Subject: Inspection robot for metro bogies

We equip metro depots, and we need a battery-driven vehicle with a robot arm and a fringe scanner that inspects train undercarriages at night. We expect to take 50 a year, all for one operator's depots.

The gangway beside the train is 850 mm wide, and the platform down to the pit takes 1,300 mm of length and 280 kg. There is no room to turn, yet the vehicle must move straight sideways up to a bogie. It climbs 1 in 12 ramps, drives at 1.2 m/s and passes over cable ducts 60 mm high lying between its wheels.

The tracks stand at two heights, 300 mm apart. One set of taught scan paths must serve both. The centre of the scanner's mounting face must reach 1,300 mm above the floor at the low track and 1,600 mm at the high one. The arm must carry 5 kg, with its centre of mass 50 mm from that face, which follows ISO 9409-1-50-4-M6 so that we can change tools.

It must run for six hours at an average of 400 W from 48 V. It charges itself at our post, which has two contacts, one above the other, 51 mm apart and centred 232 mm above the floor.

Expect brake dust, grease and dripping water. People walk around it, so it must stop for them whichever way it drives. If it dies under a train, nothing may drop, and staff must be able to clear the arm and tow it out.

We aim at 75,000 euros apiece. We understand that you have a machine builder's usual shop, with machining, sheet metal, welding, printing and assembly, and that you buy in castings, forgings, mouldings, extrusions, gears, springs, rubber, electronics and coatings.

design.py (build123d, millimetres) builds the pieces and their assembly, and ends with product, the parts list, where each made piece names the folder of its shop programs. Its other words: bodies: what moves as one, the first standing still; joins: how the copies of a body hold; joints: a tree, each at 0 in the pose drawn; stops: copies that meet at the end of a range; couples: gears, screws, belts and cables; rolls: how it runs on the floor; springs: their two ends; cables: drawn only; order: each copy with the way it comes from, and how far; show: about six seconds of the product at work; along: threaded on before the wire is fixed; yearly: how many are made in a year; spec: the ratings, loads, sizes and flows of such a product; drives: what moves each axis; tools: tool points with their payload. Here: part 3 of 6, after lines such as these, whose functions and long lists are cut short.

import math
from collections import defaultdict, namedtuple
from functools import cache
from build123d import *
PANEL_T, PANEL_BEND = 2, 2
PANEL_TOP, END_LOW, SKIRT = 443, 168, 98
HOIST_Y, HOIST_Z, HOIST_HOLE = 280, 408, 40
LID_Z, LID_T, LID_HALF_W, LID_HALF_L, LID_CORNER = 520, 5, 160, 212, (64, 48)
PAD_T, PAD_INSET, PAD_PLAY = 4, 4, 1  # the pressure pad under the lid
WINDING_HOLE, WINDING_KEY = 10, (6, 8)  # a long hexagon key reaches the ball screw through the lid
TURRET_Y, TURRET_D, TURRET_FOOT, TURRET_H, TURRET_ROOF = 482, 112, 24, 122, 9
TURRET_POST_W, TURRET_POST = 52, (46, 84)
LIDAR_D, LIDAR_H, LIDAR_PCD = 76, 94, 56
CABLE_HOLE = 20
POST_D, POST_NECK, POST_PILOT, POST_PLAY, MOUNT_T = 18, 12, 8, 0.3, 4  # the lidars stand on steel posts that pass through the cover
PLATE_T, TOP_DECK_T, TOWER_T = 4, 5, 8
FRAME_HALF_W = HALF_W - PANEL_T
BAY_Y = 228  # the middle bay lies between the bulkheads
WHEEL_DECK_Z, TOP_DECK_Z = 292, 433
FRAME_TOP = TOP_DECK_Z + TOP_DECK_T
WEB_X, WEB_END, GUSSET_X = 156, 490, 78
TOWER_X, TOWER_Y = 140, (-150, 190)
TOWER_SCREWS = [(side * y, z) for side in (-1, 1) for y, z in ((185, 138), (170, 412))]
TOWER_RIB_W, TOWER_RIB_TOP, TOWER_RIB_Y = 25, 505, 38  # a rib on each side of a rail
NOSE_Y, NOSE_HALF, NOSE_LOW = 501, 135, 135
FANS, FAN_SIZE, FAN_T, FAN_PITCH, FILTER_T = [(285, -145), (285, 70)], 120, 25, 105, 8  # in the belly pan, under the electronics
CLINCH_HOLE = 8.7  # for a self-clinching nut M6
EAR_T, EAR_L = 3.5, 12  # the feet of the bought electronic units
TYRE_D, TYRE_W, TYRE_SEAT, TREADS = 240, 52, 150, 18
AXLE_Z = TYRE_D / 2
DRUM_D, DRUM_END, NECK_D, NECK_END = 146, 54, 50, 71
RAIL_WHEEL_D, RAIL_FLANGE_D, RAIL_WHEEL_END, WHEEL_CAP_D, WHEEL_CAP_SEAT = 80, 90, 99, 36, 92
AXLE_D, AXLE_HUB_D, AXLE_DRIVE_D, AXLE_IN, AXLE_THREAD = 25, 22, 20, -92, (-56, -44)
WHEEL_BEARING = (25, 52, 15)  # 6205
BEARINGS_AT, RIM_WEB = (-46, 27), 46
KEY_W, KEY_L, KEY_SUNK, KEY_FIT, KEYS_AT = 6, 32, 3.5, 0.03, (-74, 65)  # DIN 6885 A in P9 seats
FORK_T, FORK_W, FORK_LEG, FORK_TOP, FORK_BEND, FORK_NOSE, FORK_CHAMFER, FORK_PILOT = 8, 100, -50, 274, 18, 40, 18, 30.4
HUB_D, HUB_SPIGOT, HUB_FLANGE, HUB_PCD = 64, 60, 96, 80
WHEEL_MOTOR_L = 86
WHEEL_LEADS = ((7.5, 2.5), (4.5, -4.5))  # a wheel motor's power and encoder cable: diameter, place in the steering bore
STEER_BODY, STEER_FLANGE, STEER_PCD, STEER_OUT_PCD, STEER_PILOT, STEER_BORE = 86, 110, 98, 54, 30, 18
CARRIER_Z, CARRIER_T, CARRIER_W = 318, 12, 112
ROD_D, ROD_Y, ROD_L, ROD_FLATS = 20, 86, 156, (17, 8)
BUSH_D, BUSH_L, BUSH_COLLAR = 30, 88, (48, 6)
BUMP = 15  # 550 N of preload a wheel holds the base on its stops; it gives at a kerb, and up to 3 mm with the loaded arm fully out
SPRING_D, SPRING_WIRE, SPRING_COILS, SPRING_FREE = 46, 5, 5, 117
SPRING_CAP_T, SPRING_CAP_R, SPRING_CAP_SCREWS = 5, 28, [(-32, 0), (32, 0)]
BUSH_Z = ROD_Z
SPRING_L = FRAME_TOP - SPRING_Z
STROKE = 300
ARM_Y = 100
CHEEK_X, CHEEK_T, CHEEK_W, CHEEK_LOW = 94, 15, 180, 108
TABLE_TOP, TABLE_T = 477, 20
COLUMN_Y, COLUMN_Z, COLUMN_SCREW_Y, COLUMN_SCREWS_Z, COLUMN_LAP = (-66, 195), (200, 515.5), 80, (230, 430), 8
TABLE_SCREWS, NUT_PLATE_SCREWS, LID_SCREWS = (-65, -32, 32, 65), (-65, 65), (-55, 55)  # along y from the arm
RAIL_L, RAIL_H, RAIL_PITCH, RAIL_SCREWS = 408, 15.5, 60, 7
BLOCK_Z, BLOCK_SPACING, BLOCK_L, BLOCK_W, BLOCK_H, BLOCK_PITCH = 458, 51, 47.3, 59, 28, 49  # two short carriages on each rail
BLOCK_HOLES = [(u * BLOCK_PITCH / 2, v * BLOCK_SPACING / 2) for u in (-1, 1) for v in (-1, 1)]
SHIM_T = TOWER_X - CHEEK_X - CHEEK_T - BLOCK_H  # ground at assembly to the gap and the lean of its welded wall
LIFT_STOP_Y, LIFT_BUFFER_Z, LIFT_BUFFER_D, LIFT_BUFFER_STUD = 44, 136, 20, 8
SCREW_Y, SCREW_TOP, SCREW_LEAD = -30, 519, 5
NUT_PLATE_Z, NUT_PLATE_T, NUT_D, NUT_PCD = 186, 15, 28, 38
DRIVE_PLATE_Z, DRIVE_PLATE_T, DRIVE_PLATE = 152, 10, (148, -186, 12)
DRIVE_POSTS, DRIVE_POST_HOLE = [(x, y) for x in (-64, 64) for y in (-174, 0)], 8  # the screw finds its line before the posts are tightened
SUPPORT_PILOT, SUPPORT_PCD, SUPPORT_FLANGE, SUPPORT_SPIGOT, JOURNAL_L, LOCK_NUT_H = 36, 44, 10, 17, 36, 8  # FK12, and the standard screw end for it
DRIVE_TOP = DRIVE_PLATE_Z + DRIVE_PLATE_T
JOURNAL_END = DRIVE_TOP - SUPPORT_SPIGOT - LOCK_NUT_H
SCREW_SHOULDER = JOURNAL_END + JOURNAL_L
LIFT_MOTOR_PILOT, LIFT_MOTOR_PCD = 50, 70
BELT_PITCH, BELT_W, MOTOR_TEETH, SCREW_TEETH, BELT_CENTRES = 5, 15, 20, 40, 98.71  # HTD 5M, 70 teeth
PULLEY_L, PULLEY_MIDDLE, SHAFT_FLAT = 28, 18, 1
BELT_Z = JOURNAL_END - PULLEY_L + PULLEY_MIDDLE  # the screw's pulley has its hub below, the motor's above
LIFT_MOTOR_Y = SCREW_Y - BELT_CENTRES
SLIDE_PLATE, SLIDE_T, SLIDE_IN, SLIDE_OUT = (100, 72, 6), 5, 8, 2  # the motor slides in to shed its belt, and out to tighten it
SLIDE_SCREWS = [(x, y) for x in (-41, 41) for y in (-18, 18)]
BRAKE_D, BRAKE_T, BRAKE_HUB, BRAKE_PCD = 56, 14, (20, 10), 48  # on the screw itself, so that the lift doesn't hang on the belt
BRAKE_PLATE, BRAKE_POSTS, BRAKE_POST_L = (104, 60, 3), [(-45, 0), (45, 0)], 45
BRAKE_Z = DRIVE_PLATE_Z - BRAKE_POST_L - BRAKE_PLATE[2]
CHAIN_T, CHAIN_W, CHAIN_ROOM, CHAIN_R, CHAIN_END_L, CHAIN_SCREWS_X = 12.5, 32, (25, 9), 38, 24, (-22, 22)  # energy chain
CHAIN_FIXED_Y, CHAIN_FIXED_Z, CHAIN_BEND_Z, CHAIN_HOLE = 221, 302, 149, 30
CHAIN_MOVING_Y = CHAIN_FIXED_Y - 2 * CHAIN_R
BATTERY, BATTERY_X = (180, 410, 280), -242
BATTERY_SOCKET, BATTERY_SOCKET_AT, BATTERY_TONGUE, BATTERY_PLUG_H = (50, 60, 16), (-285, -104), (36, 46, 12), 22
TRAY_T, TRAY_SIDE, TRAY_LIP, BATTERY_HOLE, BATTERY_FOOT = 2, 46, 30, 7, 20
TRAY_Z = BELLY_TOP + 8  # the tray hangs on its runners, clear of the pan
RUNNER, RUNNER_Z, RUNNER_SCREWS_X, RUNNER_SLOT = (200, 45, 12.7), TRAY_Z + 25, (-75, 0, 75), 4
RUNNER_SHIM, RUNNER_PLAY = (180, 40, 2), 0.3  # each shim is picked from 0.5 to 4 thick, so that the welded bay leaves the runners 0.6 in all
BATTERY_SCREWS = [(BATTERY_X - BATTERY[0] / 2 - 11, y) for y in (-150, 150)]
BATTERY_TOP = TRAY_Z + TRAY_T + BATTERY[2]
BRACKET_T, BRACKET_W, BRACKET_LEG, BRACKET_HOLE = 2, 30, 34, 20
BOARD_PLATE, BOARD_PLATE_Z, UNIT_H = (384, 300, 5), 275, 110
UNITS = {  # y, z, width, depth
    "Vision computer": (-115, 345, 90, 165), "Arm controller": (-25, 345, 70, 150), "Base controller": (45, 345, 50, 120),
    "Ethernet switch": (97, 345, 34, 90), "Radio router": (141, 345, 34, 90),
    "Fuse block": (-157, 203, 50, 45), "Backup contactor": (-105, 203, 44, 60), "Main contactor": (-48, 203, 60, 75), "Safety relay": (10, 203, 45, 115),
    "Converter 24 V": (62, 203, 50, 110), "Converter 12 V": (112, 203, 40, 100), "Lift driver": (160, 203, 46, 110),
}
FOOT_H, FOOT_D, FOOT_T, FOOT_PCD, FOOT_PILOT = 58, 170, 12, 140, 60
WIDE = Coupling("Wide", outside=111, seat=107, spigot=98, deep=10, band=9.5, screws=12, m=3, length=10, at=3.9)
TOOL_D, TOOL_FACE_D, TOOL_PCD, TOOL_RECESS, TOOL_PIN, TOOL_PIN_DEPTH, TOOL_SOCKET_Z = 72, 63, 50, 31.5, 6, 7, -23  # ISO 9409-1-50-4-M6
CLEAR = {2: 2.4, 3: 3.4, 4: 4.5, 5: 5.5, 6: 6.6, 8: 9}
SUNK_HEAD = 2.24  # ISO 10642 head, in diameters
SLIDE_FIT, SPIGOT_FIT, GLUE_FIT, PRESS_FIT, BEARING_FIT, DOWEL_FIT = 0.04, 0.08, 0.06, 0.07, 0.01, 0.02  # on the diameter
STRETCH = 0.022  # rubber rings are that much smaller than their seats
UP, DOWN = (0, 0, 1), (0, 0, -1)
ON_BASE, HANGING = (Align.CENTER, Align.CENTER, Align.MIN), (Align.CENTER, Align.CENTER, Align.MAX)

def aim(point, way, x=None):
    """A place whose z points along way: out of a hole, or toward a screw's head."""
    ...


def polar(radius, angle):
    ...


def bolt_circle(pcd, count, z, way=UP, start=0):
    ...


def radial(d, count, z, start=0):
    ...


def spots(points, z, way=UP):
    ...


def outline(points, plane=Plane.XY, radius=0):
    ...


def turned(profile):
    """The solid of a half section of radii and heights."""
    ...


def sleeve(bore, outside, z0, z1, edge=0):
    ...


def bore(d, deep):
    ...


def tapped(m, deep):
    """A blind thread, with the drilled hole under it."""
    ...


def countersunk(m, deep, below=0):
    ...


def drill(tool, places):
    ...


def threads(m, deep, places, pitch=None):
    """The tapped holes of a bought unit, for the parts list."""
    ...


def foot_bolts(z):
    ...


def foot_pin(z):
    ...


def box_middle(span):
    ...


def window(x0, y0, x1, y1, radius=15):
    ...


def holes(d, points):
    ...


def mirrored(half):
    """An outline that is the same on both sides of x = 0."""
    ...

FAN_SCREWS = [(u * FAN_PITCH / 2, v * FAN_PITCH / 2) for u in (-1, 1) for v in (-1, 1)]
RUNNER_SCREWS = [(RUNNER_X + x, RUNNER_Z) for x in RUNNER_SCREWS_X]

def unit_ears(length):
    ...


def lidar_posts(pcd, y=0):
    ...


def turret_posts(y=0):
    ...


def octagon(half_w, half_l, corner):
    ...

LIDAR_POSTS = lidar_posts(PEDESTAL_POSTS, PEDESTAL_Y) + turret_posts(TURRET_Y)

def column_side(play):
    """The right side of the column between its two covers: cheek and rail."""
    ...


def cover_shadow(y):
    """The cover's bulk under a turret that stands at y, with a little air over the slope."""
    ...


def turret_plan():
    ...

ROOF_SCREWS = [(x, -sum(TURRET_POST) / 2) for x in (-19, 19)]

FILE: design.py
def make_turret():
    with BuildPart() as turret:
        extrude(Pos(0, 0, -16) * turret_plan(), amount=TURRET_FOOT + 16)
        chamfer(turret.edges().group_by(Axis.Z)[-1], 1.5)
        add(cover_shadow(TURRET_Y), mode=Mode.SUBTRACT)
        with BuildSketch(Plane.XY.offset(TURRET_FOOT - 2)):  # the post that carries the roof
            with Locations((0, -sum(TURRET_POST) / 2)):
                RectangleRounded(TURRET_POST_W, TURRET_POST[1] - TURRET_POST[0], 4)
        extrude(amount=TURRET_H - TURRET_FOOT + 2)
        with Locations((0, -sum(TURRET_POST) / 2, 0)):  # hollow
            Box(26, TURRET_POST[1] - TURRET_POST[0] - 8, TURRET_H - 4, align=ON_BASE, mode=Mode.SUBTRACT)
        drill(bore(LIDAR_D - 4, TURRET_FOOT - 6), [aim((0, 0, 0), DOWN)])
        drill(bore(CABLE_HOLE, 6), [Pos(0, 0, TURRET_FOOT)])
        drill(bore(CLEAR[4], 6), bolt_circle(LIDAR_PCD, 3, TURRET_FOOT, UP, 90))
        drill(bore(POST_PILOT + POST_PLAY, TURRET_FOOT), spots(turret_posts(), TURRET_FOOT))
        drill(bore(11, TURRET_FOOT - MOUNT_T), spots(turret_posts(), TURRET_FOOT))
        drill(bore(2.3, 10), spots(ROOF_SCREWS, TURRET_H))
    return turret.part


def make_turret_roof():
    with BuildPart() as roof:
        extrude(turret_plan(), amount=TURRET_ROOF)
        chamfer(roof.edges().group_by(Axis.Z)[-1], 2.5)
        drill(bore(CLEAR[3], TURRET_ROOF), spots(ROOF_SCREWS, TURRET_ROOF))
        drill(bore(6.5, TURRET_ROOF - 3), spots(ROOF_SCREWS, TURRET_ROOF))
    return roof.part


LIDAR_HOLES = bolt_circle(LIDAR_PCD, 3, 0, DOWN, 90)


def make_lidar_base():
    with BuildPart() as base:
        add(turned([(0, 0), (LIDAR_D / 2, 0, 1), (LIDAR_D / 2, 20, 1), (0, 20)]))
        drill(bore(4, 8), LIDAR_HOLES)
    return base.part


def make_lidar_window():
    return turned([(0, 20), (LIDAR_D / 2 - 1, 20), (LIDAR_D / 2 - 1, LIDAR_H - 8), (0, LIDAR_H - 8)])


def make_lidar_cap():
    return turned([(0, LIDAR_H - 8), (LIDAR_D / 2, LIDAR_H - 8), (LIDAR_D / 2, LIDAR_H, 2), (0, LIDAR_H)])


def make_stop_body():
    return turned([(0, -46), (10.5, -46), (10.5, -14), (11, -14), (11, 0), (14.5, 0), (14.5, 10, 1), (6, 10), (6, 2), (0, 2)])


def make_stop_head():
    with BuildPart() as head:
        add(turned([(0, 7), (5.9, 7), (5.9, 15), (13, 15), (14, 20), (20, 22), (20, 31), (0, 31)]))
        fillet(head.edges().sort_by(Axis.Z)[-1], 4)
    return head.part


def make_power_switch():
    return turned([(0, -30), (10.5, -30), (10.5, -14), (11, -14), (11, 0), (12.5, 0), (12.5, 2, 0.8), (8, 2), (8, -4), (0, -4)])


def make_power_switch_cap():
    return turned(sleeve(0, 15.8, -2, 2, 0.4))


def make_release_key():
    with BuildPart() as key:
        add(make_power_switch_cap())
        with Locations((0, 0, 2)):
            Box(2, 9, 1.5, mode=Mode.SUBTRACT)  # the key is kept by the depot
    return key.part


def make_service_socket():
    return turned([(0, -24), (10.5, -24), (10.5, -14), (11, -14), (11, 0), (13, 0), (13, 3), (11.5, 3), (11.5, 10, 1), (0, 10)])


def make_panel_nut():
    with BuildPart() as nut:
        with BuildSketch():
            RegularPolygon(13.5, 8, major_radius=False)
            Circle(11, mode=Mode.SUBTRACT)
        extrude(amount=-6)
    return nut.part


def make_lamp_body():
    return turned([(0, -24), (10.5, -24), (10.5, -14), (11, -14), (11, 0), (28, 0), (28, 8, 1), (0, 8)])


def make_lamp_dome():
    with BuildPart() as dome:
        add(turned([(0, 8), (27, 8), (24, 35), (0, 35)]))
        fillet(dome.edges().sort_by(Axis.Z)[-1], 15)
    return dome.part


# ================================================================ Wheel units
def make_tyre():
    r, half, inside = TYRE_D / 2, TYRE_W / 2, round(2 * TYRE_SEAT * (1 - STRETCH)) / 4
    with BuildPart() as tyre:
        add(turned([(inside, -half, 1), (r - 14, -half), (r, -half + 1), (r, half - 1), (r - 14, half), (inside, half, 1)]))
        fillet(tyre.edges().filter_by(GeomType.CIRCLE).filter_by(lambda e: abs(e.radius - r) < 0.1), 7)
        for lean in (-42, 42):  # crossed grooves make the diamond tread
            with Locations(*[Rot(0, 0, (k + 0.5) * 360 / TREADS) * Pos(r, 0, 0) * Rot(lean, 0, 0) for k in range(TREADS)]):
                Box(9, 3, 54, mode=Mode.SUBTRACT)
    return tyre.part


def keyway_top(bore_d):
    return bore_d / 2 + KEY_W - KEY_SUNK + 0.3


def keyway(bore_d, z0, z1):
    with Locations((0, 0, z0)):
        Box(keyway_top(bore_d), KEY_W, z1 - z0, align=(Align.MIN, Align.CENTER, Align.MIN), mode=Mode.SUBTRACT)


def rim_profile():
    half, seat = TYRE_W / 2, TYRE_SEAT / 2
    return [(AXLE_HUB_D / 2, RIM_WEB, 0.5), (seat - 6, RIM_WEB, 4), (seat - 6, -half, 0.5), (seat, -half, 1.5), (seat, half), (seat + 3, half), (seat + 3, half + 3, 0.5), (DRUM_D / 2, half + 3),
            (DRUM_D / 2, DRUM_END, 1.5), (NECK_D / 2, DRUM_END, 2), (NECK_D / 2, NECK_END, 0.5), (AXLE_HUB_D / 2, NECK_END, 0.5)]


def make_rim():
    with BuildPart() as rim:
        revolve(outline(rim_profile(), Plane.XZ), Axis.Z)
        keyway(AXLE_HUB_D, RIM_WEB, NECK_END)
    return rim.part


def rail_wheel_profile():
    return [(AXLE_HUB_D / 2, NECK_END, 0.5), (RAIL_WHEEL_D / 2, NECK_END, 1.5), (RAIL_WHEEL_D / 2, RAIL_WHEEL_END - 8), (RAIL_FLANGE_D / 2, RAIL_WHEEL_END - 5), (RAIL_FLANGE_D / 2, RAIL_WHEEL_END, 1),
            (WHEEL_CAP_D / 2, RAIL_WHEEL_END, 0.5), (WHEEL_CAP_D / 2, WHEEL_CAP_SEAT), (AXLE_HUB_D / 2, WHEEL_CAP_SEAT)]


def make_rail_wheel():
    with BuildPart() as wheel:
        revolve(outline(rail_wheel_profile(), Plane.XZ), Axis.Z)
        keyway(AXLE_HUB_D, NECK_END, WHEEL_CAP_SEAT)
    return wheel.part


def wheel_cap_profile():
    r, top, head = WHEEL_CAP_D / 2 - 0.2, RAIL_WHEEL_END + 1, SUNK_HEAD * 4
    return [(CLEAR[8] / 2, WHEEL_CAP_SEAT), (r, WHEEL_CAP_SEAT, 0.5), (r, top, 1), (head, top), (CLEAR[8] / 2, top - head + CLEAR[8] / 2)]


def make_wheel_cap():
    with BuildPart() as cap:
        revolve(outline(wheel_cap_profile(), Plane.XZ), Axis.Z)
    return cap.part


def axle_profile():
    drive, hub, collar = (AXLE_DRIVE_D - SLIDE_FIT) / 2, (AXLE_HUB_D - SLIDE_FIT) / 2, BEARINGS_AT[1] + WHEEL_BEARING[2]
    return [(0, AXLE_IN), (drive, AXLE_IN, 0.8), (drive, AXLE_THREAD[0]), (AXLE_D / 2, AXLE_THREAD[0], 1), (AXLE_D / 2, collar), (16.5, collar), (16.5, RIM_WEB),
            (hub, RIM_WEB), (hub, WHEEL_CAP_SEAT - 1, 0.8), (0, WHEEL_CAP_SEAT - 1)]


KEY_SEATS = [aim((d / 2 - KEY_SUNK, 0, z), (1, 0, 0), UP) for d, z in zip((AXLE_DRIVE_D, AXLE_HUB_D), KEYS_AT)]


def make_key(less=0):
    with BuildPart() as key:
        with BuildSketch():
            SlotOverall(KEY_L, KEY_W - less)
        extrude(amount=KEY_W)
    return key.part


def make_axle():
    with BuildPart() as axle:  # M25 x 1.5 for the lock nut
        revolve(outline(axle_profile(), Plane.XZ), Axis.Z)
        drill(make_key(KEY_FIT), KEY_SEATS)
        drill(tapped(8, 16), [Pos(0, 0, WHEEL_CAP_SEAT - 1)])
    return axle.part

def bearing_hub_profile():
    seat, (inner, outer), width, spigot = (WHEEL_BEARING[1] - BEARING_FIT) / 2, BEARINGS_AT, WHEEL_BEARING[2], (HUB_SPIGOT - 0.2) / 2
    return [(seat, FORK_LEG - FORK_T + 0.5, 0.5), (spigot, FORK_LEG - FORK_T + 0.5, 0.6), (spigot, FORK_LEG), (HUB_FLANGE / 2, FORK_LEG, 0.5), (HUB_FLANGE / 2, FORK_LEG + 8, 0.5), (HUB_D / 2, FORK_LEG + 8, 1.5),
            (HUB_D / 2, outer + width, 1), (seat, outer + width, 0.5), (seat, outer), (seat - 3, outer), (seat - 3, inner + width), (seat, inner + width)]


def hub_bolts(z):
    return bolt_circle(HUB_PCD, 4, z, UP, 45)


def make_bearing_hub():
    with BuildPart() as hub:
        revolve(outline(bearing_hub_profile(), Plane.XZ), Axis.Z)
        drill(bore(CLEAR[6], 8), hub_bolts(FORK_LEG + 8))
    return hub.part


def bearing_spacer_profile():
    return sleeve(AXLE_D + 0.2, 32, BEARINGS_AT[0] + WHEEL_BEARING[2], BEARINGS_AT[1], 0.3)


def make_bearing_spacer():
    with BuildPart() as spacer:
        revolve(outline(bearing_spacer_profile(), Plane.XZ), Axis.Z)
    return spacer.part


def make_lock_nut():
    with BuildPart() as nut:
        add(turned([(AXLE_D / 2, -7), (19, -7), (19, -1.7), (16, 0), (AXLE_D / 2, 0)]))
        with PolarLocations(19, 4):
            Box(4, 5, 20, mode=Mode.SUBTRACT)
    return nut.part


AXLE = aim((0, 0, AXLE_Z), (1, 0, 0), UP)


def fork_bolts(z):
    return bolt_circle(STEER_OUT_PCD, 6, z, DOWN, 30)


def make_fork():
    back = FORK_LEG - FORK_T
    with BuildPart() as fork:
        with BuildSketch(Plane.XZ) as side:
            add(outline([(FORK_NOSE, FORK_TOP), (back, FORK_TOP), (back, AXLE_Z), (FORK_LEG, AXLE_Z), (FORK_LEG, FORK_TOP - FORK_T), (FORK_NOSE, FORK_TOP - FORK_T)]))
            for corner, radius in (((back, FORK_TOP), FORK_BEND + FORK_T), ((FORK_LEG, FORK_TOP - FORK_T), FORK_BEND)):
                fillet(side.vertices().sort_by_distance((*corner, 0))[0], radius)
        extrude(amount=FORK_W / 2, both=True)
        with Locations(AXLE):
            add(turned(sleeve(0, FORK_W, back, FORK_LEG)))
        chamfer(fork.edges().filter_by(Axis.Z).group_by(Axis.X)[-1], FORK_CHAMFER)
        drill(bore(HUB_SPIGOT, FORK_T), [AXLE * Pos(0, 0, FORK_LEG)])
        drill(bore(CLEAR[6], FORK_T), [AXLE * p for p in hub_bolts(FORK_LEG)])
        drill(bore(FORK_PILOT, FORK_T), [Pos(0, 0, FORK_TOP)])
        drill(bore(CLEAR[5], FORK_T), fork_bolts(FORK_TOP - FORK_T))
    return fork.part


MOTOR_FACE = FORK_LEG - FORK_T


def make_wheel_motor():
    back = MOTOR_FACE - WHEEL_MOTOR_L
    with BuildPart() as motor:
        add(turned([(0, back), (44, back, 3), (44, back + 12), (47, back + 12), (47, MOTOR_FACE - 26), (HUB_FLANGE / 2, MOTOR_FACE - 26), (HUB_FLANGE / 2, MOTOR_FACE), (25.98, MOTOR_FACE),
                    (25.98, MOTOR_FACE + 3, 0.5), (15.1, MOTOR_FACE + 3), (15.1, AXLE_IN - 6), (0, AXLE_IN - 6)]))
        with Locations((50, 0, MOTOR_FACE - 42)):  # cable sockets
            Box(14, 20, 22)
        with Locations(*bolt_circle(64, 6, back, DOWN, 30)):  # the screws of its end cover
            add(turned(sleeve(0, 8, 0, 2, 0.6)))
        drill(bore(6, 11), hub_bolts(MOTOR_FACE))
    return motor.part


def make_wheel_motor_output():
    with BuildPart() as shaft:
        add(turned(sleeve(AXLE_DRIVE_D, 30, AXLE_IN - 5, AXLE_THREAD[0] - 1, 0.5)))
        keyway(AXLE_DRIVE_D, AXLE_IN - 5, AXLE_THREAD[0])
    return shaft.part


CARRIER_TOP = CARRIER_Z + CARRIER_T


def steer_bolts(z):
    return bolt_circle(STEER_PCD, 4, z, UP, 45)


def make_steering_actuator():
    r, top = STEER_BODY / 2 - 0.02, TOP_DECK_Z - BUMP - 4
    with BuildPart() as case:
        add(turned([(35.1, FORK_TOP + 4), (r, FORK_TOP + 4, 1), (r, CARRIER_TOP), (STEER_FLANGE / 2, CARRIER_TOP), (STEER_FLANGE / 2, CARRIER_TOP + 8), (r - 1, CARRIER_TOP + 8), (r - 1, top - 20),
                    (r - 3, top - 20), (r - 3, top, 3), (12.1, top), (12.1, FORK_TOP + 14.2), (35.1, FORK_TOP + 14.2)]))
        drill(bore(CLEAR[5], 8), steer_bolts(CARRIER_TOP + 8))
    return case.part


def make_steering_output():
    with BuildPart() as output:
        add(turned([(STEER_BORE / 2, FORK_TOP - 3), (STEER_PILOT / 2, FORK_TOP - 3, 0.5), (STEER_PILOT / 2, FORK_TOP), (35, FORK_TOP), (35, FORK_TOP + 14), (12, FORK_TOP + 14),
                    (12, TOP_DECK_Z - BUMP - 6), (STEER_BORE / 2, TOP_DECK_Z - BUMP - 6)]))
        drill(bore(5, 10), fork_bolts(FORK_TOP))
    return output.part


def make_steering_plug():
    """It grips the wheel motor's cables and keeps dirt out of the base."""
    with BuildPart() as plug:
        add(turned(sleeve(0, STEER_BORE + 1.5, FORK_TOP - 2, FORK_TOP + 8, 0.8)))
        for d, x in WHEEL_LEADS:
            drill(bore(d, 10), [Pos(x, 0, FORK_TOP + 8)])
    return plug.part


CARRIER_RODS = [(0, -ROD_Y), (0, ROD_Y)]


def make_wheel_carrier():
    end = ROD_Y + BUSH_COLLAR[0] / 2 + 3
    with BuildPart() as carrier:
        with BuildSketch():
            add(outline(mirrored([(27, -end), (CARRIER_W / 2, -40), (CARRIER_W / 2, 40), (27, end)]), radius=14))
            holes(STEER_BODY, [(0, 0)])
            holes(BUSH_D, CARRIER_RODS)
        extrude(amount=CARRIER_T)
        drill(bore(5, CARRIER_T), steer_bolts(CARRIER_T))
    return carrier.part


def guide_bush_profile():
    r, seat, (collar, high) = (BUSH_D + PRESS_FIT) / 2, CARRIER_TOP - BUSH_Z, BUSH_COLLAR
    return [(ROD_D / 2 + 0.05, 0, 0.5), (r - 0.3, 0, 0.8), (r - 0.3, seat - CARRIER_T - 2), (r, seat - CARRIER_T), (r, seat), (collar / 2, seat), (collar / 2, seat + high, 0.5),
            (r + 1, seat + high), (r + 1, BUSH_L, 1), (ROD_D / 2 + 0.05, BUSH_L, 0.5)]


def make_guide_bush():
    with BuildPart() as bush:
        revolve(outline(guide_bush_profile(), Plane.XZ), Axis.Z)
    return bush.part


def make_guide_rod():
    with BuildPart() as rod:
        add(turned(sleeve(0, ROD_D, 0, ROD_L, 1)))
        drill(bore(8, 18), [aim((0, 0, 0), DOWN)])
        with Locations(*[(side * (ROD_FLATS[0] + ROD_D) / 2, 0, ROD_L) for side in (-1, 1)]):  # spanner flats
            Box(ROD_D, ROD_D, 2 * ROD_FLATS[1], mode=Mode.SUBTRACT)
    return rod.part


def make_spring_cap():
    """The spring drops in free through the top deck, and the cap's two screws draw it down."""
    end = SPRING_CAP_SCREWS[1][0] + 8
    with BuildPart() as cap:
        with BuildSketch():
            add(outline(mirrored([(16, -SPRING_CAP_R), (end, -8), (end, 8), (16, SPRING_CAP_R)]), radius=6))
            holes(ROD_D + 0.3, [(0, 0)])
            holes(CLEAR[5], SPRING_CAP_SCREWS)
        extrude(amount=SPRING_CAP_T)
    return cap.part


def make_spring():
    return turned(sleeve(SPRING_D - 2 * SPRING_WIRE, SPRING_D, 0, SPRING_L))


def make_bump_stop():
    return turned(sleeve(ROD_D + 1, 32, BUSH_Z + BUSH_L, FRAME_TOP - BUMP, 1))


# ================================================================ Lift
RAIL_HOLES_Z = [CHEEK_LOW + RAIL_L / 2 + (k - (RAIL_SCREWS - 1) / 2) * RAIL_PITCH for k in range(RAIL_SCREWS)]
CHEEK_BOLTS = [(y, TABLE_TOP - TABLE_T / 2) for y in TABLE_SCREWS] + [(y, NUT_PLATE_Z + NUT_PLATE_T / 2) for y in NUT_PLATE_SCREWS]
CHEEK_BUFFERS = [(side * (LIFT_STOP_Y - ARM_Y), LIFT_BUFFER_Z) for side in (-1, 1)]  # one for the left cheek, one for the right
COLUMN_SCREWS = [(side * COLUMN_SCREW_Y, z) for side in (-1, 1) for z in COLUMN_SCREWS_Z]
COLUMN_HALF = CHEEK_X + CHEEK_T + PANEL_T
COLUMN_DEPTHS = [abs(y - ARM_Y) - COLUMN_SCREW_Y + COLUMN_LAP for y in COLUMN_Y]


def make_column_cover(deep):
    """One of the two channels that close the column, so that the raised lift leaves no way in."""
    with BuildPart() as cover:
        with BuildSketch(Plane.XY.offset(COLUMN_Z[0])) as section:
            add(outline([(-COLUMN_HALF, deep), (-COLUMN_HALF, 0), (COLUMN_HALF, 0), (COLUMN_HALF, deep), *mirrored([(COLUMN_HALF - PANEL_T, deep), (COLUMN_HALF - PANEL_T, PANEL_T)])]))
            fillet(section.vertices().group_by(Axis.Y)[0], PANEL_BEND + PANEL_T)
            fillet([v for v in section.vertices() if abs(v.Y - PANEL_T) < 0.01], PANEL_BEND)
        extrude(amount=box_middle(COLUMN_Z)[1], dir=UP)
        drill(bore(CLEAR[4] + 0.5, PANEL_T), column_holes(deep))
    return cover.part


def column_holes(deep):
    return [aim((side * COLUMN_HALF, deep - COLUMN_LAP, z), (side, 0, 0)) for side in (-1, 1) for z in COLUMN_SCREWS_Z]


def make_carriage_shim():
    with BuildPart() as shim:
        with BuildSketch():
            RectangleRounded(BLOCK_W + 3, BLOCK_SPACING + BLOCK_L - 4, 3)
            holes(CLEAR[6] + 0.4, BLOCK_HOLES)
        extrude(amount=SHIM_T)
    return shim.part


def make_lift_cheek():
    with BuildPart() as cheek:
        with BuildSketch():
            add(outline(mirrored([(CHEEK_W / 2, CHEEK_LOW), (CHEEK_W / 2, LID_Z)]), radius=4))
            holes(4, COLUMN_SCREWS)
            holes(5, [(0, z) for z in RAIL_HOLES_Z])
            holes(6, CHEEK_BUFFERS)
        extrude(amount=CHEEK_T)
        drill(countersunk(6, CHEEK_T, 0.2), spots(CHEEK_BOLTS, CHEEK_T))
        drill(tapped(5, 13), [aim((y, LID_Z, CHEEK_T / 2), (0, 1, 0)) for y in LID_SCREWS])
    return cheek.part


def edge_threads(ys, z):
    return [aim((side * CHEEK_X, y, z), (side, 0, 0)) for side in (-1, 1) for y in ys]


def make_lift_table():
    with BuildPart() as table:
        with BuildSketch():
            RectangleRounded(2 * CHEEK_X, CHEEK_W, 4)
            holes(FOOT_PILOT, [(0, 0)])
        extrude(amount=TABLE_T)
        drill(bore(8, TABLE_T), foot_bolts(TABLE_T))
        drill(bore(TOOL_PIN - DOWEL_FIT, TOOL_PIN_DEPTH), foot_pin(TABLE_T))
        drill(tapped(6, 17), edge_threads(TABLE_SCREWS, TABLE_T / 2))
    return table.part


def nut_bolts(z):
    return bolt_circle(NUT_PCD, 4, z, DOWN, 45)


def make_nut_plate():
    y = SCREW_Y - ARM_Y
    with BuildPart() as plate:
        with BuildSketch():
            add(outline(mirrored([(30, y - 32), (CHEEK_X, -CHEEK_W / 2), (CHEEK_X, CHEEK_W / 2)]), radius=4))
            window(-66, -62, 66, 20, 20)
            holes(NUT_D, [(0, y)])
            holes(CHAIN_HOLE, [(0, CHAIN_MOVING_Y - ARM_Y)])
            holes(4, [(x, CHAIN_MOVING_Y - ARM_Y) for x in CHAIN_SCREWS_X])
        extrude(amount=NUT_PLATE_T)
        drill(bore(5, NUT_PLATE_T), [Pos(0, y, 0) * p for p in nut_bolts(0)])
        drill(tapped(6, 17), edge_threads(NUT_PLATE_SCREWS, NUT_PLATE_T / 2))
    return plate.part


def make_drive_plate():
    with BuildPart() as plate:
        with BuildSketch():
            add(outline(mirrored([(DRIVE_PLATE[0] / 2, y) for y in DRIVE_PLATE[1:]]), radius=8))
            holes(SUPPORT_PILOT, [(0, SCREW_Y)])
            window(-33, LIFT_MOTOR_Y - 41 - SLIDE_OUT, 33, LIFT_MOTOR_Y + 33 + SLIDE_IN, 7)
            holes(6, DRIVE_POSTS)
            holes(4, lidar_posts(SUPPORT_PCD, SCREW_Y))
            holes(5, [(x, LIFT_MOTOR_Y + y) for x, y in SLIDE_SCREWS] + [(x, SCREW_Y + y) for x, y in BRAKE_POSTS])
        extrude(amount=DRIVE_PLATE_T)
    return plate.part


def make_motor_slide():
    with BuildPart() as slide:
        with BuildSketch():
            RectangleRounded(*SLIDE_PLATE)
            holes(LIFT_MOTOR_PILOT + 0.4, [(0, 0)])
            holes(5, lidar_posts(LIFT_MOTOR_PCD))
            with Locations(*[(x, y + (SLIDE_OUT - SLIDE_IN) / 2) for x, y in SLIDE_SCREWS]):
                SlotCenterToCenter(SLIDE_IN + SLIDE_OUT, CLEAR[5] + 0.5, rotation=90, mode=Mode.SUBTRACT)
        extrude(amount=SLIDE_T)
    return slide.part


def make_washer(inside, outside, thick):
    return turned(sleeve(inside, outside, 0, thick))


def brake_screws(z):
    return bolt_circle(BRAKE_PCD, 3, z, DOWN, 90)


def make_brake_plate():
    with BuildPart() as plate:
        with BuildSketch():
            RectangleRounded(*BRAKE_PLATE[:2], 12)
            holes(BRAKE_HUB[0] + 2, [(0, 0)])
            holes(CLEAR[5], BRAKE_POSTS)
        extrude(amount=BRAKE_PLATE[2])
        drill(bore(3, BRAKE_PLATE[2]), brake_screws(0))
    return plate.part


def make_screw_brake():
    with BuildPart() as brake:
        add(turned(sleeve(BRAKE_HUB[0] + 0.4, BRAKE_D, -BRAKE_T, 0, 0.5)))
        drill(bore(CLEAR[3], BRAKE_T), brake_screws(-BRAKE_T))
        drill(bore(6, 3), brake_screws(-BRAKE_T))
    return brake.part


def make_screw_brake_hub():
    with BuildPart() as hub:
        with BuildSketch():
            Circle(BRAKE_HUB[0] / 2)
            with BuildSketch(mode=Mode.SUBTRACT):  # a D bore, pressed over the screw's flat
                Circle(5 - DOWEL_FIT)
                with Locations((5 - SHAFT_FLAT, 0)):
                    Rectangle(5, 10, align=(Align.MIN, Align.CENTER), mode=Mode.SUBTRACT)
        extrude(amount=-BRAKE_HUB[1])
    return hub.part


CHAIN_FOOT = BAY_Y - CHAIN_FIXED_Y
CHAIN_END_HOLES = {"fixed": [aim((x, CHAIN_FOOT - 4, CHAIN_END_L / 2), (0, -1, 0)) for x in CHAIN_SCREWS_X], "moving": spots([(x, 0) for x in CHAIN_SCREWS_X], CHAIN_END_L - 4, DOWN)}


def make_chain_end(kind):
    """An end link of the energy chain, whose comb grips the leads."""
    wide = 2 * CHAIN_SCREWS_X[1] + 12
    with BuildPart() as link:
        Box(CHAIN_W, CHAIN_T, CHAIN_END_L, align=ON_BASE)
        with Locations((0, CHAIN_FOOT - 2, CHAIN_END_L / 2) if kind == "fixed" else (0, 0, CHAIN_END_L - 2)):
            Box(*((wide, 4, CHAIN_END_L) if kind == "fixed" else (wide, CHAIN_T, 4)))
        Box(*CHAIN_ROOM, CHAIN_END_L, align=ON_BASE, mode=Mode.SUBTRACT)
        drill(bore(CLEAR[4], 4), CHAIN_END_HOLES[kind])
    return link.part


LID_HOLES = [(side * (CHEEK_X + CHEEK_T / 2), ARM_Y + y) for side in (-1, 1) for y in LID_SCREWS]


def make_lift_lid():
    with BuildPart() as lid:
        with BuildSketch():
            add(outline(octagon(LID_HALF_W, LID_HALF_L, LID_CORNER), radius=5))
            holes(WIDE.outside - 1, [(0, ARM_Y)])
            holes(WINDING_HOLE, [(0, SCREW_Y)])
        extrude(amount=LID_T)
        drill(countersunk(5, LID_T), spots(LID_HOLES, LID_T))
    return lid.part


def make_lid_plug():
    return turned(sleeve(0, WINDING_HOLE + 0.4, 0, LID_T, 0.3))


PAD_LEAD = (60, SCREW_Y - 20)


def make_lid_pad():
    """It covers all of the lid that overhangs the column, and at a touch the lift backs off."""
    face, cheek = CHEEK_X + CHEEK_T + PAD_PLAY, CHEEK_W / 2 + PAD_PLAY
    room = [(CHEEK_X, PAD_LEAD[1]), (CHEEK_X, ARM_Y - cheek), (face, ARM_Y - cheek), *column_side(PAD_PLAY), (face, ARM_Y + cheek)]
    with BuildPart() as pad:
        with BuildSketch():
            add(outline(octagon(LID_HALF_W - PAD_INSET, LID_HALF_L - PAD_INSET, LID_CORNER), radius=5))
            add(outline(mirrored(room)), mode=Mode.SUBTRACT)
        extrude(amount=-PAD_T)
    return pad.part


def rail_section(more=0):
    return [(x + math.copysign(more, x), y + more * (y == RAIL_H)) for x, y in mirrored([(10, 0), (10, 6), (7.5, 8.5), (7.5, 10), (10, 12.5), (10, RAIL_H)])]


def make_profile_rail():
    with BuildPart() as rail:
        extrude(outline(rail_section(), Plane.XZ), amount=RAIL_L / 2, both=True)
        places = spots([(0, z - CHEEK_LOW - RAIL_L / 2) for z in RAIL_HOLES_Z], RAIL_H)
        drill(bore(6, RAIL_H), places)
        drill(bore(9.5, 8.5), places)
    return rail.part


CARRIAGE_HOLES = spots([(u * BLOCK_PITCH / 2, 0) for u in (-1, 1)], BLOCK_H)


def make_rail_carriage():
    with BuildPart() as block:
        extrude(outline(mirrored([(21, 6), (21, BLOCK_H - 9), (BLOCK_W / 2, BLOCK_H - 9), (BLOCK_W / 2, BLOCK_H)]), Plane.XZ), amount=14, both=True)
        extrude(outline(mirrored([(20.5, 6.5), (20.5, BLOCK_H - 1, 2)]), Plane.XZ), amount=BLOCK_L / 2, both=True)
        extrude(outline(rail_section(0.1), Plane.XZ), amount=BLOCK_L / 2, both=True, mode=Mode.SUBTRACT)
        drill(bore(6, 9), CARRIAGE_HOLES)
    return block.part


def make_lift_buffer():
    return turned([(0, -LIFT_BUFFER_STUD), (3, -LIFT_BUFFER_STUD, 0.5), (3, 0), (LIFT_BUFFER_D / 2, 0), (LIFT_BUFFER_D / 2, 20, 1), (0, 20)])


def shaft_flat(d, end, length):
    """The flat for a pulley's set screw."""
    with Locations((d / 2 - SHAFT_FLAT, 0, end)):
        Box(d, d, length, align=(Align.MIN, Align.CENTER, Align.MIN), mode=Mode.SUBTRACT)


def make_ball_screw():
    z, end = SCREW_SHOULDER, BRAKE_Z - BRAKE_HUB[1]
    with BuildPart() as screw:
        add(turned([(0, end), (5, end, 0.5), (5, JOURNAL_END), (6, JOURNAL_END, 0.3), (6, z), (8, z), (8, SCREW_TOP, 1), (5, SCREW_TOP), (0, SCREW_TOP - 5)]))
        shaft_flat(10, end, JOURNAL_END - end)
        with BuildSketch(Plane.XY.offset(SCREW_TOP)):  # for winding by hand
            RegularPolygon(WINDING_KEY[0] / 2, 6, major_radius=False)
        extrude(amount=-WINDING_KEY[1], mode=Mode.SUBTRACT)
    return screw.part


def make_ball_nut():
    with BuildPart() as nut:
        add(turned([(8.05, -10), (24, -10), (24, 0), (13.99, 0), (13.99, 32, 0.5), (8.05, 32)]))
        drill(bore(CLEAR[5], 10), nut_bolts(-10))
    return nut.part


def make_screw_support():
    low, top = DRIVE_TOP - SUPPORT_SPIGOT, DRIVE_TOP + SUPPORT_FLANGE
    with BuildPart() as housing:
        add(turned([(11.5, low), (17.99, low, 0.5), (17.99, DRIVE_TOP), (27, DRIVE_TOP), (27, top), (9.6, top), (9.6, low + 1), (11.5, low + 1)]))
        drill(bore(CLEAR[4], SUPPORT_FLANGE), spots(lidar_posts(SUPPORT_PCD), top))
        drill(bore(8, 4.5), spots(lidar_posts(SUPPORT_PCD), top))
    return housing.part


def make_support_ring():
    return turned(sleeve(12, 19, JOURNAL_END + LOCK_NUT_H, SCREW_SHOULDER))


def make_lift_motor():
    with BuildPart() as motor:
        with BuildSketch():
            RectangleRounded(60, 60, 4)
        extrude(amount=8)
        extrude(outline(octagon(30, 30, (18, 18)), Plane.XY.offset(8)), amount=112, dir=UP)
        add(bore(49.98, 3))
        with Locations((0, -34, 95)):  # plugs
            Box(24, 10, 30)
        drill(bore(11.2, 60), [aim((0, 0, -3), DOWN)])
        drill(bore(CLEAR[5], 8), spots(lidar_posts(LIFT_MOTOR_PCD), 8))
    return motor.part


def make_lift_motor_shaft():
    with BuildPart() as shaft:
        add(turned(sleeve(0, 11, -30, 56, 0.5)))
        shaft_flat(11, -30, 25)
    return shaft.part


def pitch_radius(teeth):
    return teeth * BELT_PITCH / (2 * math.pi)


def pulley_hub(teeth):
    return 23 if teeth == MOTOR_TEETH else 30


def pulley_bore(teeth):
    return 11 if teeth == MOTOR_TEETH else 10


def pulley_screws(d):
    return radial(d, 4, 4)[:2]


def pulley_threads(teeth):
    return threads(4, (pulley_hub(teeth) - pulley_bore(teeth)) / 2, pulley_screws(pulley_hub(teeth)))


def make_pulley(teeth):
    r, shaft = pitch_radius(teeth) - 0.57, pulley_bore(teeth)
    with BuildPart() as pulley:
        add(turned([(shaft / 2, 0), (pulley_hub(teeth) / 2, 0), (pulley_hub(teeth) / 2, 8), (r + 3, 8), (r + 3, 9.5), (r, 9.5), (r, 26.5), (r + 3, 26.5), (r + 3, PULLEY_L), (shaft / 2, PULLEY_L)]))
        with BuildSketch(Plane.XY.offset(9.5)):
            with PolarLocations(r - 0.55, teeth):
                Circle(1.6)
        extrude(amount=BELT_W + 2, mode=Mode.SUBTRACT)
        drill(bore(4, pulley_hub(teeth) / 2 - 3), pulley_screws(pulley_hub(teeth)))
    return pulley.part


def make_belt():
    small, large = pitch_radius(MOTOR_TEETH), pitch_radius(SCREW_TEETH)
    turn = math.degrees(math.acos((large - small) / BELT_CENTRES))
    with BuildPart() as belt:
        with BuildSketch():
            for more, mode in ((1.17, Mode.ADD), (-0.57, Mode.SUBTRACT)):
                (x0, y0), (x1, y1) = polar(large + more, turn), polar(small + more, turn)
                with BuildLine():
                    ThreePointArc((x0, y0), (-large - more, 0), (x0, -y0))
                    Line((x0, -y0), (BELT_CENTRES + x1, -y1))
                    ThreePointArc((BELT_CENTRES + x1, -y1), (BELT_CENTRES + small + more, 0), (BELT_CENTRES + x1, y1))
                    Line((BELT_CENTRES + x1, y1), (x0, y0))
                make_face(mode=mode)
        extrude(amount=BELT_W / 2, both=True)
    return belt.part


# ================================================================ Battery and electronics
TRAY_X = (BATTERY_X - BATTERY[0] / 2 - BATTERY_FOOT, BATTERY_X + BATTERY[0] / 2)  # its flat floor
TRAY_HALF = BAY_Y - RUNNER_SHIM[2] - RUNNER[2] - RUNNER_PLAY


def channel(half, high, plane):
    with BuildSketch(plane) as section:
        add(outline([(-half, high), (-half, 0), (half, 0), (half, high), *mirrored([(half - TRAY_T, high), (half - TRAY_T, TRAY_T)])]))
        fillet(section.vertices().group_by(Axis.Y)[0], 2 * TRAY_T)
        fillet([v for v in section.vertices() if abs(v.Y - TRAY_T) < 0.01], TRAY_T)
    return section.sketch


def tray_screws(side):
    return [aim((x, side * (TRAY_HALF - TRAY_T), z - TRAY_Z), (0, -side, 0)) for x, z in RUNNER_SCREWS]


def make_battery_tray():
    """A drawer: it runs out on two telescopic runners until the pack's eyes are clear for a hoist."""
    middle, length = box_middle(TRAY_X)
    with BuildPart() as tray:
        extrude(channel(TRAY_HALF, TRAY_SIDE, Plane.YZ.offset(middle)), amount=length / 2 - TRAY_T, both=True)
        extrude(channel(length / 2 + 2 * TRAY_T, TRAY_LIP, Plane.XZ.shift_origin((middle, 0, 0))), amount=TRAY_HALF - 3 * TRAY_T, both=True)
        drill(bore(CLEAR[4], TRAY_T), tray_screws(-1) + tray_screws(1))
        drill(bore(CLINCH_HOLE, TRAY_T), spots(BATTERY_SCREWS, TRAY_T))
    return tray.part


RUNNER_HOLES = {"frame": spots([(x, 0) for x in RUNNER_SCREWS_X], 0, DOWN), "drawer": spots([(x, 0) for x in RUNNER_SCREWS_X], RUNNER[2])}


def make_runner(member):
    length, high, thick = RUNNER
    with BuildPart() as rail:
        if member == "frame":
            Box(length, high, thick - 2, align=ON_BASE)
            with Locations((0, 0, 4.5)):
                Box(length, high - 8, thick, align=ON_BASE, mode=Mode.SUBTRACT)
        else:
            with Locations((0, 0, 4.7)):
                Box(length, high - 8.4, thick - 4.7, align=ON_BASE)
        drill(bore(4, 4.5 if member == "frame" else 6), RUNNER_HOLES[member])
    return rail.part


def make_runner_shim():
    with BuildPart() as shim:
        with BuildSketch():
            RectangleRounded(*RUNNER_SHIM[:2], 3)
            holes(CLEAR[4], [(x, 0) for x in RUNNER_SCREWS_X])
        extrude(amount=RUNNER_SHIM[2])
    return shim.part


BRACKET_X = -TOWER_X - TOWER_T
BATTERY_PLUG_Z = BATTERY_TOP + BATTERY_SOCKET[2]
BATTERY_LUGS = [aim((BRACKET_X - BRACKET_HOLE - BATTERY_X, y, BATTERY[2]), UP) for y in (-170, 170)]


def make_battery():
    with BuildPart() as pack:
        Box(*BATTERY, align=ON_BASE)
        chamfer(pack.edges().filter_by(Axis.X), 4)
        with Locations((-BATTERY[0] / 2 - BATTERY_FOOT / 2, 0, 0)):
            Box(BATTERY_FOOT, 340, 4, align=ON_BASE)
        with Locations(*[Pos(0, y, BATTERY[2] + 12) * Rot(90, 0, 0) for y in (-50, 50)]):  # lifting eyes
            Torus(14, 4)
        with Locations((BATTERY_SOCKET_AT[0] - BATTERY_X, BATTERY_SOCKET_AT[1], BATTERY[2] + BATTERY_SOCKET[2])):  # the socket for all its leads
            Box(*BATTERY_SOCKET, align=HANGING)
            Box(*BATTERY_TONGUE, align=HANGING, mode=Mode.SUBTRACT)
        with Locations((-BATTERY[0] / 2, 0, 85)):  # a low bar handle over a finger pocket
            Box(60, 120, 80, mode=Mode.SUBTRACT)
            Cylinder(8, 140, rotation=(90, 0, 0))
        drill(bore(BATTERY_HOLE, 4), spots([(x - BATTERY_X, y) for x, y in BATTERY_SCREWS], 4))
        drill(bore(5, 9), BATTERY_LUGS)
    return pack.part


def make_battery_plug():
    with BuildPart() as plug:
        Box(*BATTERY_SOCKET[:2], BATTERY_PLUG_H, align=ON_BASE)
        chamfer(plug.edges().filter_by(Axis.Z), 3)
        Box(*BATTERY_TONGUE, align=HANGING)
        with Locations((-BATTERY_SOCKET[0] / 2, 0, BATTERY_PLUG_H)):  # its grip
            Box(36, 44, 6, align=HANGING)
    return plug.part


BRACKET_HOLES = [aim((-BRACKET_HOLE, 0, BRACKET_T), UP), aim((-BRACKET_T, 0, BRACKET_HOLE), (-1, 0, 0))]


def make_battery_bracket():
    t = BRACKET_T
    with BuildPart() as bracket:
        with BuildSketch(Plane.XZ) as section:
            add(outline([(0, 0), (0, BRACKET_LEG), (-t, BRACKET_LEG), (-t, t), (-BRACKET_LEG, t), (-BRACKET_LEG, 0)]))
            fillet(section.vertices().sort_by_distance((0, 0, 0))[0], 2 * t)
            fillet(section.vertices().sort_by_distance((-t, t, 0))[0], t)
        extrude(amount=BRACKET_W / 2, both=True)
        drill(bore(CLEAR[5] + 1, t), BRACKET_HOLES)
    return bracket.part


UNIT_SCREWS = [(y, z + v) for y, z, _, _ in UNITS.values() for _, v in unit_ears(UNIT_H)]


def make_electronics_plate():
    with BuildPart() as plate:
        with BuildSketch():
            with Locations((0, BOARD_PLATE_Z)):
                RectangleRounded(*BOARD_PLATE[:2], 8)
            holes(CLEAR[5], TOWER_SCREWS)
            holes(4, UNIT_SCREWS)
        extrude(amount=BOARD_PLATE[2])
    return plate.part


def make_unit(width, length, depth, fins=False, hole=CLEAR[4]):
    """A boxed electronic unit on two feet, with its row of sockets on top."""
    with BuildPart() as unit:
        Box(width, length, depth - 8, align=ON_BASE)
        chamfer(unit.edges().filter_by(Axis.Z), 2)
        Box(min(width - 6, 24), length + 2 * EAR_L, EAR_T, align=ON_BASE)
        with Locations((0, 0, depth - 8)):
            Box(14, length - 16, 8, align=ON_BASE)
        if fins:
            with Locations((width / 2, 0, depth / 2)):
                with GridLocations(1, 12, 1, 8):
                    Box(16, 6, depth - 30, mode=Mode.SUBTRACT)
        drill(bore(hole, EAR_T), spots(unit_ears(length), EAR_T))
    return unit.part


def make_rack_unit(name):
    _, _, width, depth = UNITS[name]
    return make_unit(width, UNIT_H, depth, fins=width > 80)


def make_fan():
    """Both fans blow in from below, each through its filter, so that air only leaves by the shell's gaps."""
    with BuildPart() as fan:
        with BuildSketch():
            RectangleRounded(FAN_SIZE, FAN_SIZE, 6)
            holes(FAN_SIZE - 5, [(0, 0)])
            holes(4, FAN_SCREWS)
        extrude(amount=FAN_T)
        with Locations((0, 0, FAN_T)):  # motor and struts, on the outlet side
            Cylinder(20, FAN_T - 3, align=HANGING)
            with PolarLocations(38, 4):
                Box(42, 5, 3, align=HANGING)
        with Locations(*[Rot(0, 0, 360 * k / 7) * Pos(36, 0, 12) * Rot(35, 0, 0) for k in range(7)]):
            Box(37, 22, 1.5)
    return fan.part


def make_fan_filter():
    with BuildPart() as frame:
        with BuildSketch():
            RectangleRounded(FAN_SIZE, FAN_SIZE, 6)
            holes(FAN_SIZE - 5, [(0, 0)])
            holes(CLEAR[4], FAN_SCREWS)
        extrude(amount=FILTER_T)
        with GridLocations(12, 1, 9, 1):
            Box(2, FAN_SIZE, 2, align=ON_BASE)
    return frame.part


# ================================================================ Where each copy sits, what it moves with, and how it gets there
PLACES, BODIES, FASTENERS = defaultdict(list), defaultdict(list), {}
JOINS, JOINTS, STOPS, COUPLES, DRIVES, SPRINGS = [], [], [], [], [], []
CAP, SUNK, BUTTON, GRUB = "ISO4762", "ISO10642", "ISO7380", "ISO4026"
SCREW_NAMES = {CAP: "Cap screw", SUNK: "Countersunk screw", BUTTON: "Button screw", GRUB: "Set screw"}
HERE, ENDS = Location(), (Rot(0, 0, 180), Location())  # the near and the far end of the base


def point(frame, *local):
    return [round(v, 4) for v in (frame * Pos(*local)).position]


def heading(frame, way=UP):
    return [round(v, 6) + 0 for v in ((frame * Pos(*way)).position - frame.position).normalized()]


def within(frame, places):
    return [frame * place for place in places]


def last(piece, back=0):
    return f"{piece}-{len(PLACES[piece]) - back}"


def put(piece, body, places, way=UP, travel=40, **joins):
    """Seats copies of a piece, joins them to others, and gives the steps that bring each in from its own way."""
    steps = defaultdict(list)
    for place in places if isinstance(places, list) else [places]:
        PLACES[piece].append(place)
        BODIES[body].append(last(piece))
        steps[tuple(heading(place, way))].append(last(piece))
        JOINS.extend([last(piece), other, how] for how, others in joins.items() for other in ([others] if isinstance(others, str) else others))
    return [{"put": names, "from": list(direction), "travel": travel} for direction, names in steps.items()]


def screws(kind, m, length, body, places):
    """Every screw, stud and shaft nut on the robot is bought with a nylon locking patch, DIN 267-28."""
    name = f"{SCREW_NAMES[kind]} M{m}x{length}"
    FASTENERS[name] = f"{kind} M{m}x{length}"
    return put(name, body, places, travel=length + 2)


def together(*steps):
    """The parts of one bought unit go in at once."""
    return [{**steps[0][0], "put": [name for step in steps for name in step[0]["put"]]}]


def group(name, steps, way, travel):
    return [{"group": name, "steps": steps}, {"put": ["@" + name], "from": way, "travel": travel}]


def by_path(steps, *moves):
    """The same step, by several straight moves from its place outward."""
    return [{"put": steps[0]["put"], "path": [list(move) for move in moves]}]


def stretched(steps):
    """Seal bands, edge strips and the belt are closed rings, and are worked into place by hand; "opened" stands for that"""
    return [{"put": step["put"], "in_place": "opened"} for step in steps]


def bearing(number, place, way, travel, housing, shaft):
    """housing and shaft: the body that carries each ring, and the copy, if any, that it is pressed into or onto."""
    return together(put(f"Bearing {number} outer ring", housing[0], place, way, travel, press=housing[1]), put(f"Bearing {number} inner ring", shaft[0], place, press=shaft[1]))


def upcoming(piece):
    return last(piece, -1)


def axis(name, kind, on, moves, frame, span=None):
    JOINTS.append({"name": name, "type": kind, "on": on, "moves": moves, "at": point(frame, 0, 0, 0), "axis": heading(frame), **({"range": list(span)} if span else {})})


def drive(joint, fixed, moving, rated, peak, speed):
    DRIVES.append({"joint": joint, "by": [last(fixed), last(moving)], "rated": rated, "peak": peak, "speed": speed, "brake": True})


def upright(y):
    return Location(Plane.XZ.offset(-y))


def lengthwise(x):
    return Location(Plane.YZ.offset(x))

# ---------------------------------------------------------------- Frame
def weld_frame():
    steps = put("Belly pan", "frame", Pos(0, 0, SKIRT))
    for side, x in ((-1, -TOWER_X - TOWER_T), (1, TOWER_X)):
        steps += put("Tower wall", "frame", lengthwise(x), (0, 1, 0), weld="Belly pan-1")
        ribs = [aim((side * TOWER_X, ARM_Y + y - side * TOWER_T / 2, 0), (0, side, 0), (-side, 0, 0)) for y in (-TOWER_RIB_Y, TOWER_RIB_Y)]
        steps += put("Tower rib", "frame", ribs, (1, 0, 0), weld=[last("Tower wall"), "Belly pan-1"])
    for end, y, way in zip(ENDS, (-BAY_Y, BAY_Y + PLATE_T), (UP, DOWN)):
        steps += put("Bulkhead", "frame", upright(y), way, weld=["Belly pan-1", "Tower wall-1", "Tower wall-2"])
        steps += put("Wheel deck", "frame", end * Pos(0, 0, WHEEL_DECK_Z), (0, 1, 0), weld=last("Bulkhead"))
        steps += put("Deck web", "frame", [end * lengthwise(x) for x in (-WEB_X - PLATE_T, WEB_X)], (0, 1, 0), weld=[last("Bulkhead"), last("Wheel deck")])
        steps += put("Top deck", "frame", end * Pos(0, 0, TOP_DECK_Z), (0, 1, 0), weld=[last("Bulkhead"), last("Deck web", 1), last("Deck web")])
        steps += put("Lidar post", "frame", spots([(x, v) for x, v in LIDAR_POSTS if v * y > 0], FRAME_TOP), weld=last("Top deck"))
        steps += put("Nose plate", "frame", end * upright(NOSE_Y + PLATE_T), (0, -1, 0), weld=last("Wheel deck"))
        steps += put("Tow gusset", "frame", [end * lengthwise(x) for x in (-GUSSET_X - PLATE_T, GUSSET_X)], (0, -1, 0), weld=[last("Bulkhead"), last("Wheel deck"), last("Nose plate")])
        for side, x in ((-1, -FRAME_HALF_W), (1, FRAME_HALF_W - PLATE_T)):
            steps += put("Corner plate", "frame", end * lengthwise(x), (0, 0, side), weld=[last("Bulkhead"), last("Wheel deck"), last("Top deck")])
            steps += put("Lifting boss", "frame", end * aim((side * (FRAME_HALF_W - PLATE_T), HOIST_Y, HOIST_Z), (side, 0, 0)), DOWN, weld=last("Corner plate"))
    return steps


# ---------------------------------------------------------------- Lift
def pulley(piece, body, teeth, place, way):
    """One set screw bears on the shaft's flat, the other square to it."""
    on_flat, on_round = pulley_screws(pulley_bore(teeth) + 12)
    return put(piece, body, place, way, 50) + screws(GRUB, 4, 6, body, within(place, [on_flat * Pos(0, 0, -SHAFT_FLAT), on_round]))


def lift_motor():
    """The motor on its slide, and the belt. Both are set and changed from below, through the hatch."""
    motor = Pos(0, LIFT_MOTOR_Y, DRIVE_PLATE_Z)
    slide = put("Motor slide", "frame", motor * Pos(0, 0, -SLIDE_T))
    slide += together(put("Lift motor", "frame", motor), put("Lift motor shaft", "lift motor", motor))
    slide += screws(CAP, 5, 14, "frame", within(motor, spots(lidar_posts(LIFT_MOTOR_PCD), 8)))
    slide += pulley("Motor pulley", "lift motor", MOTOR_TEETH, aim((0, LIFT_MOTOR_Y, BELT_Z + PULLEY_MIDDLE), DOWN, (1, 0, 0)), UP)
    steps = group("motor slide", slide, list(DOWN), 130)
    steps += put("Washer M5", "frame", within(motor, spots(SLIDE_SCREWS, -SLIDE_T, DOWN)))
    steps += screws(CAP, 5, 16, "frame", within(motor, spots(SLIDE_SCREWS, -SLIDE_T - 1, DOWN)))
    axis("lift motor", "hinge", "frame", "lift motor", motor)
    return steps + stretched(put("Lift belt", "frame", Pos(0, SCREW_Y, BELT_Z) * Rot(0, 0, -90)))


def screw_brake():
    """It comes off for a change of belt, with the lift down on its stops."""
    seat = Pos(0, SCREW_Y, BRAKE_Z)
    steps = put("Brake post", "frame", within(seat, spots(BRAKE_POSTS, DRIVE_PLATE_Z - BRAKE_Z, DOWN)))
    steps += put("Brake plate", "frame", seat, DOWN) + screws(CAP, 5, 10, "frame", within(seat, spots(BRAKE_POSTS, 0, DOWN)))
    steps += together(put("Screw brake", "frame", seat, DOWN), put("Screw brake hub", "lift screw", seat, press="Ball screw-1"))
    return steps + screws(CAP, 3, 16, "frame", within(seat, brake_screws(3 - BRAKE_T)))


def chain_end(kind, body, place, way):
    return put(f"Chain {kind} end", body, place, way) + screws(CAP, 4, 8 if kind == "fixed" else 12, body, within(place, CHAIN_END_HOLES[kind]))


def lift_drive():
    screw = Pos(0, SCREW_Y, 0)
    plate = put("Drive plate", "frame", Pos(0, 0, DRIVE_PLATE_Z))
    plate += put("Drive post", "frame", spots(DRIVE_POSTS, DRIVE_PLATE_Z, DOWN))
    plate += together(put("Screw support", "frame", screw), put("Screw support ring", "lift screw", screw))
    plate += screws(CAP, 4, 12, "frame", spots(lidar_posts(SUPPORT_PCD, SCREW_Y), DRIVE_TOP + SUPPORT_FLANGE - 4.5))
    steps = put("Nut plate", "lift", Pos(0, ARM_Y, NUT_PLATE_Z))
    steps += chain_end("moving", "lift", Pos(0, CHAIN_MOVING_Y, NUT_PLATE_Z - CHAIN_END_L), DOWN)
    steps += together(put("Ball screw", "lift screw", screw, DOWN, 360), put("Ball nut", "lift", screw * Pos(0, 0, NUT_PLATE_Z)))
    steps += screws(BUTTON, 5, 20, "lift", within(screw, nut_bolts(NUT_PLATE_Z - 10)))
    steps += group("lift drive", plate, list(DOWN), 190)
    steps += put("Support lock nut", "lift screw", screw * Pos(0, 0, JOURNAL_END), DOWN, 60)
    steps += pulley("Screw pulley", "lift screw", SCREW_TEETH, screw * Pos(0, 0, BELT_Z - PULLEY_MIDDLE), DOWN) + lift_motor() + screw_brake()
    axis("lift", "slide", "frame", "lift", Pos(0, ARM_Y, BLOCK_Z), (0, STROKE))
    axis("lift screw", "hinge", "frame", "lift screw", screw * Pos(0, 0, DRIVE_TOP))
    COUPLES.append({"follows": "lift screw", "drive": "lift", "ratio": -360 / SCREW_LEAD, "between": ["Ball screw-1", "Ball nut-1"], "unit": True})
    COUPLES.append({"follows": "lift motor", "drive": "lift screw", "between": ["Motor pulley-1", "Screw pulley-1"], "belt": "Lift belt-1"})
    drive("lift", "Lift motor", "Lift motor shaft", 1000, 3000, 50)
    return steps


def lift_carriage():
    steps = put("Lift table", "lift", Pos(0, ARM_Y, TABLE_TOP - TABLE_T))
    for side in (-1, 1):
        face = side * (CHEEK_X + CHEEK_T)
        rail = aim((face, ARM_Y, 0), (side, 0, 0), (0, side, 0))
        steps += put("Lift cheek", "lift", rail * Pos(0, 0, -CHEEK_T))
        steps += screws(SUNK, 6, 30, "lift", within(rail, spots(CHEEK_BOLTS, -0.2)))
        steps += put("Profile rail", "lift", rail * Pos(0, CHEEK_LOW + RAIL_L / 2, 0))
        steps += screws(CAP, 5, 20, "lift", [rail * Pos(0, z, RAIL_H - 8.5) for z in RAIL_HOLES_Z])
        steps += put("Rail carriage", "frame", [rail * Pos(0, BLOCK_Z + v * BLOCK_SPACING / 2, 0) for v in (-1, 1)], (0, 1, 0), 115)
    for name, y, deep, end in zip(("Column front", "Column back"), COLUMN_Y, COLUMN_DEPTHS, ENDS[::-1]):
        steps += put(name, "lift", Pos(0, y, 0) * end, travel=330) + screws(BUTTON, 4, 10, "lift", within(Pos(0, y, 0) * end, column_holes(deep)))
    return steps
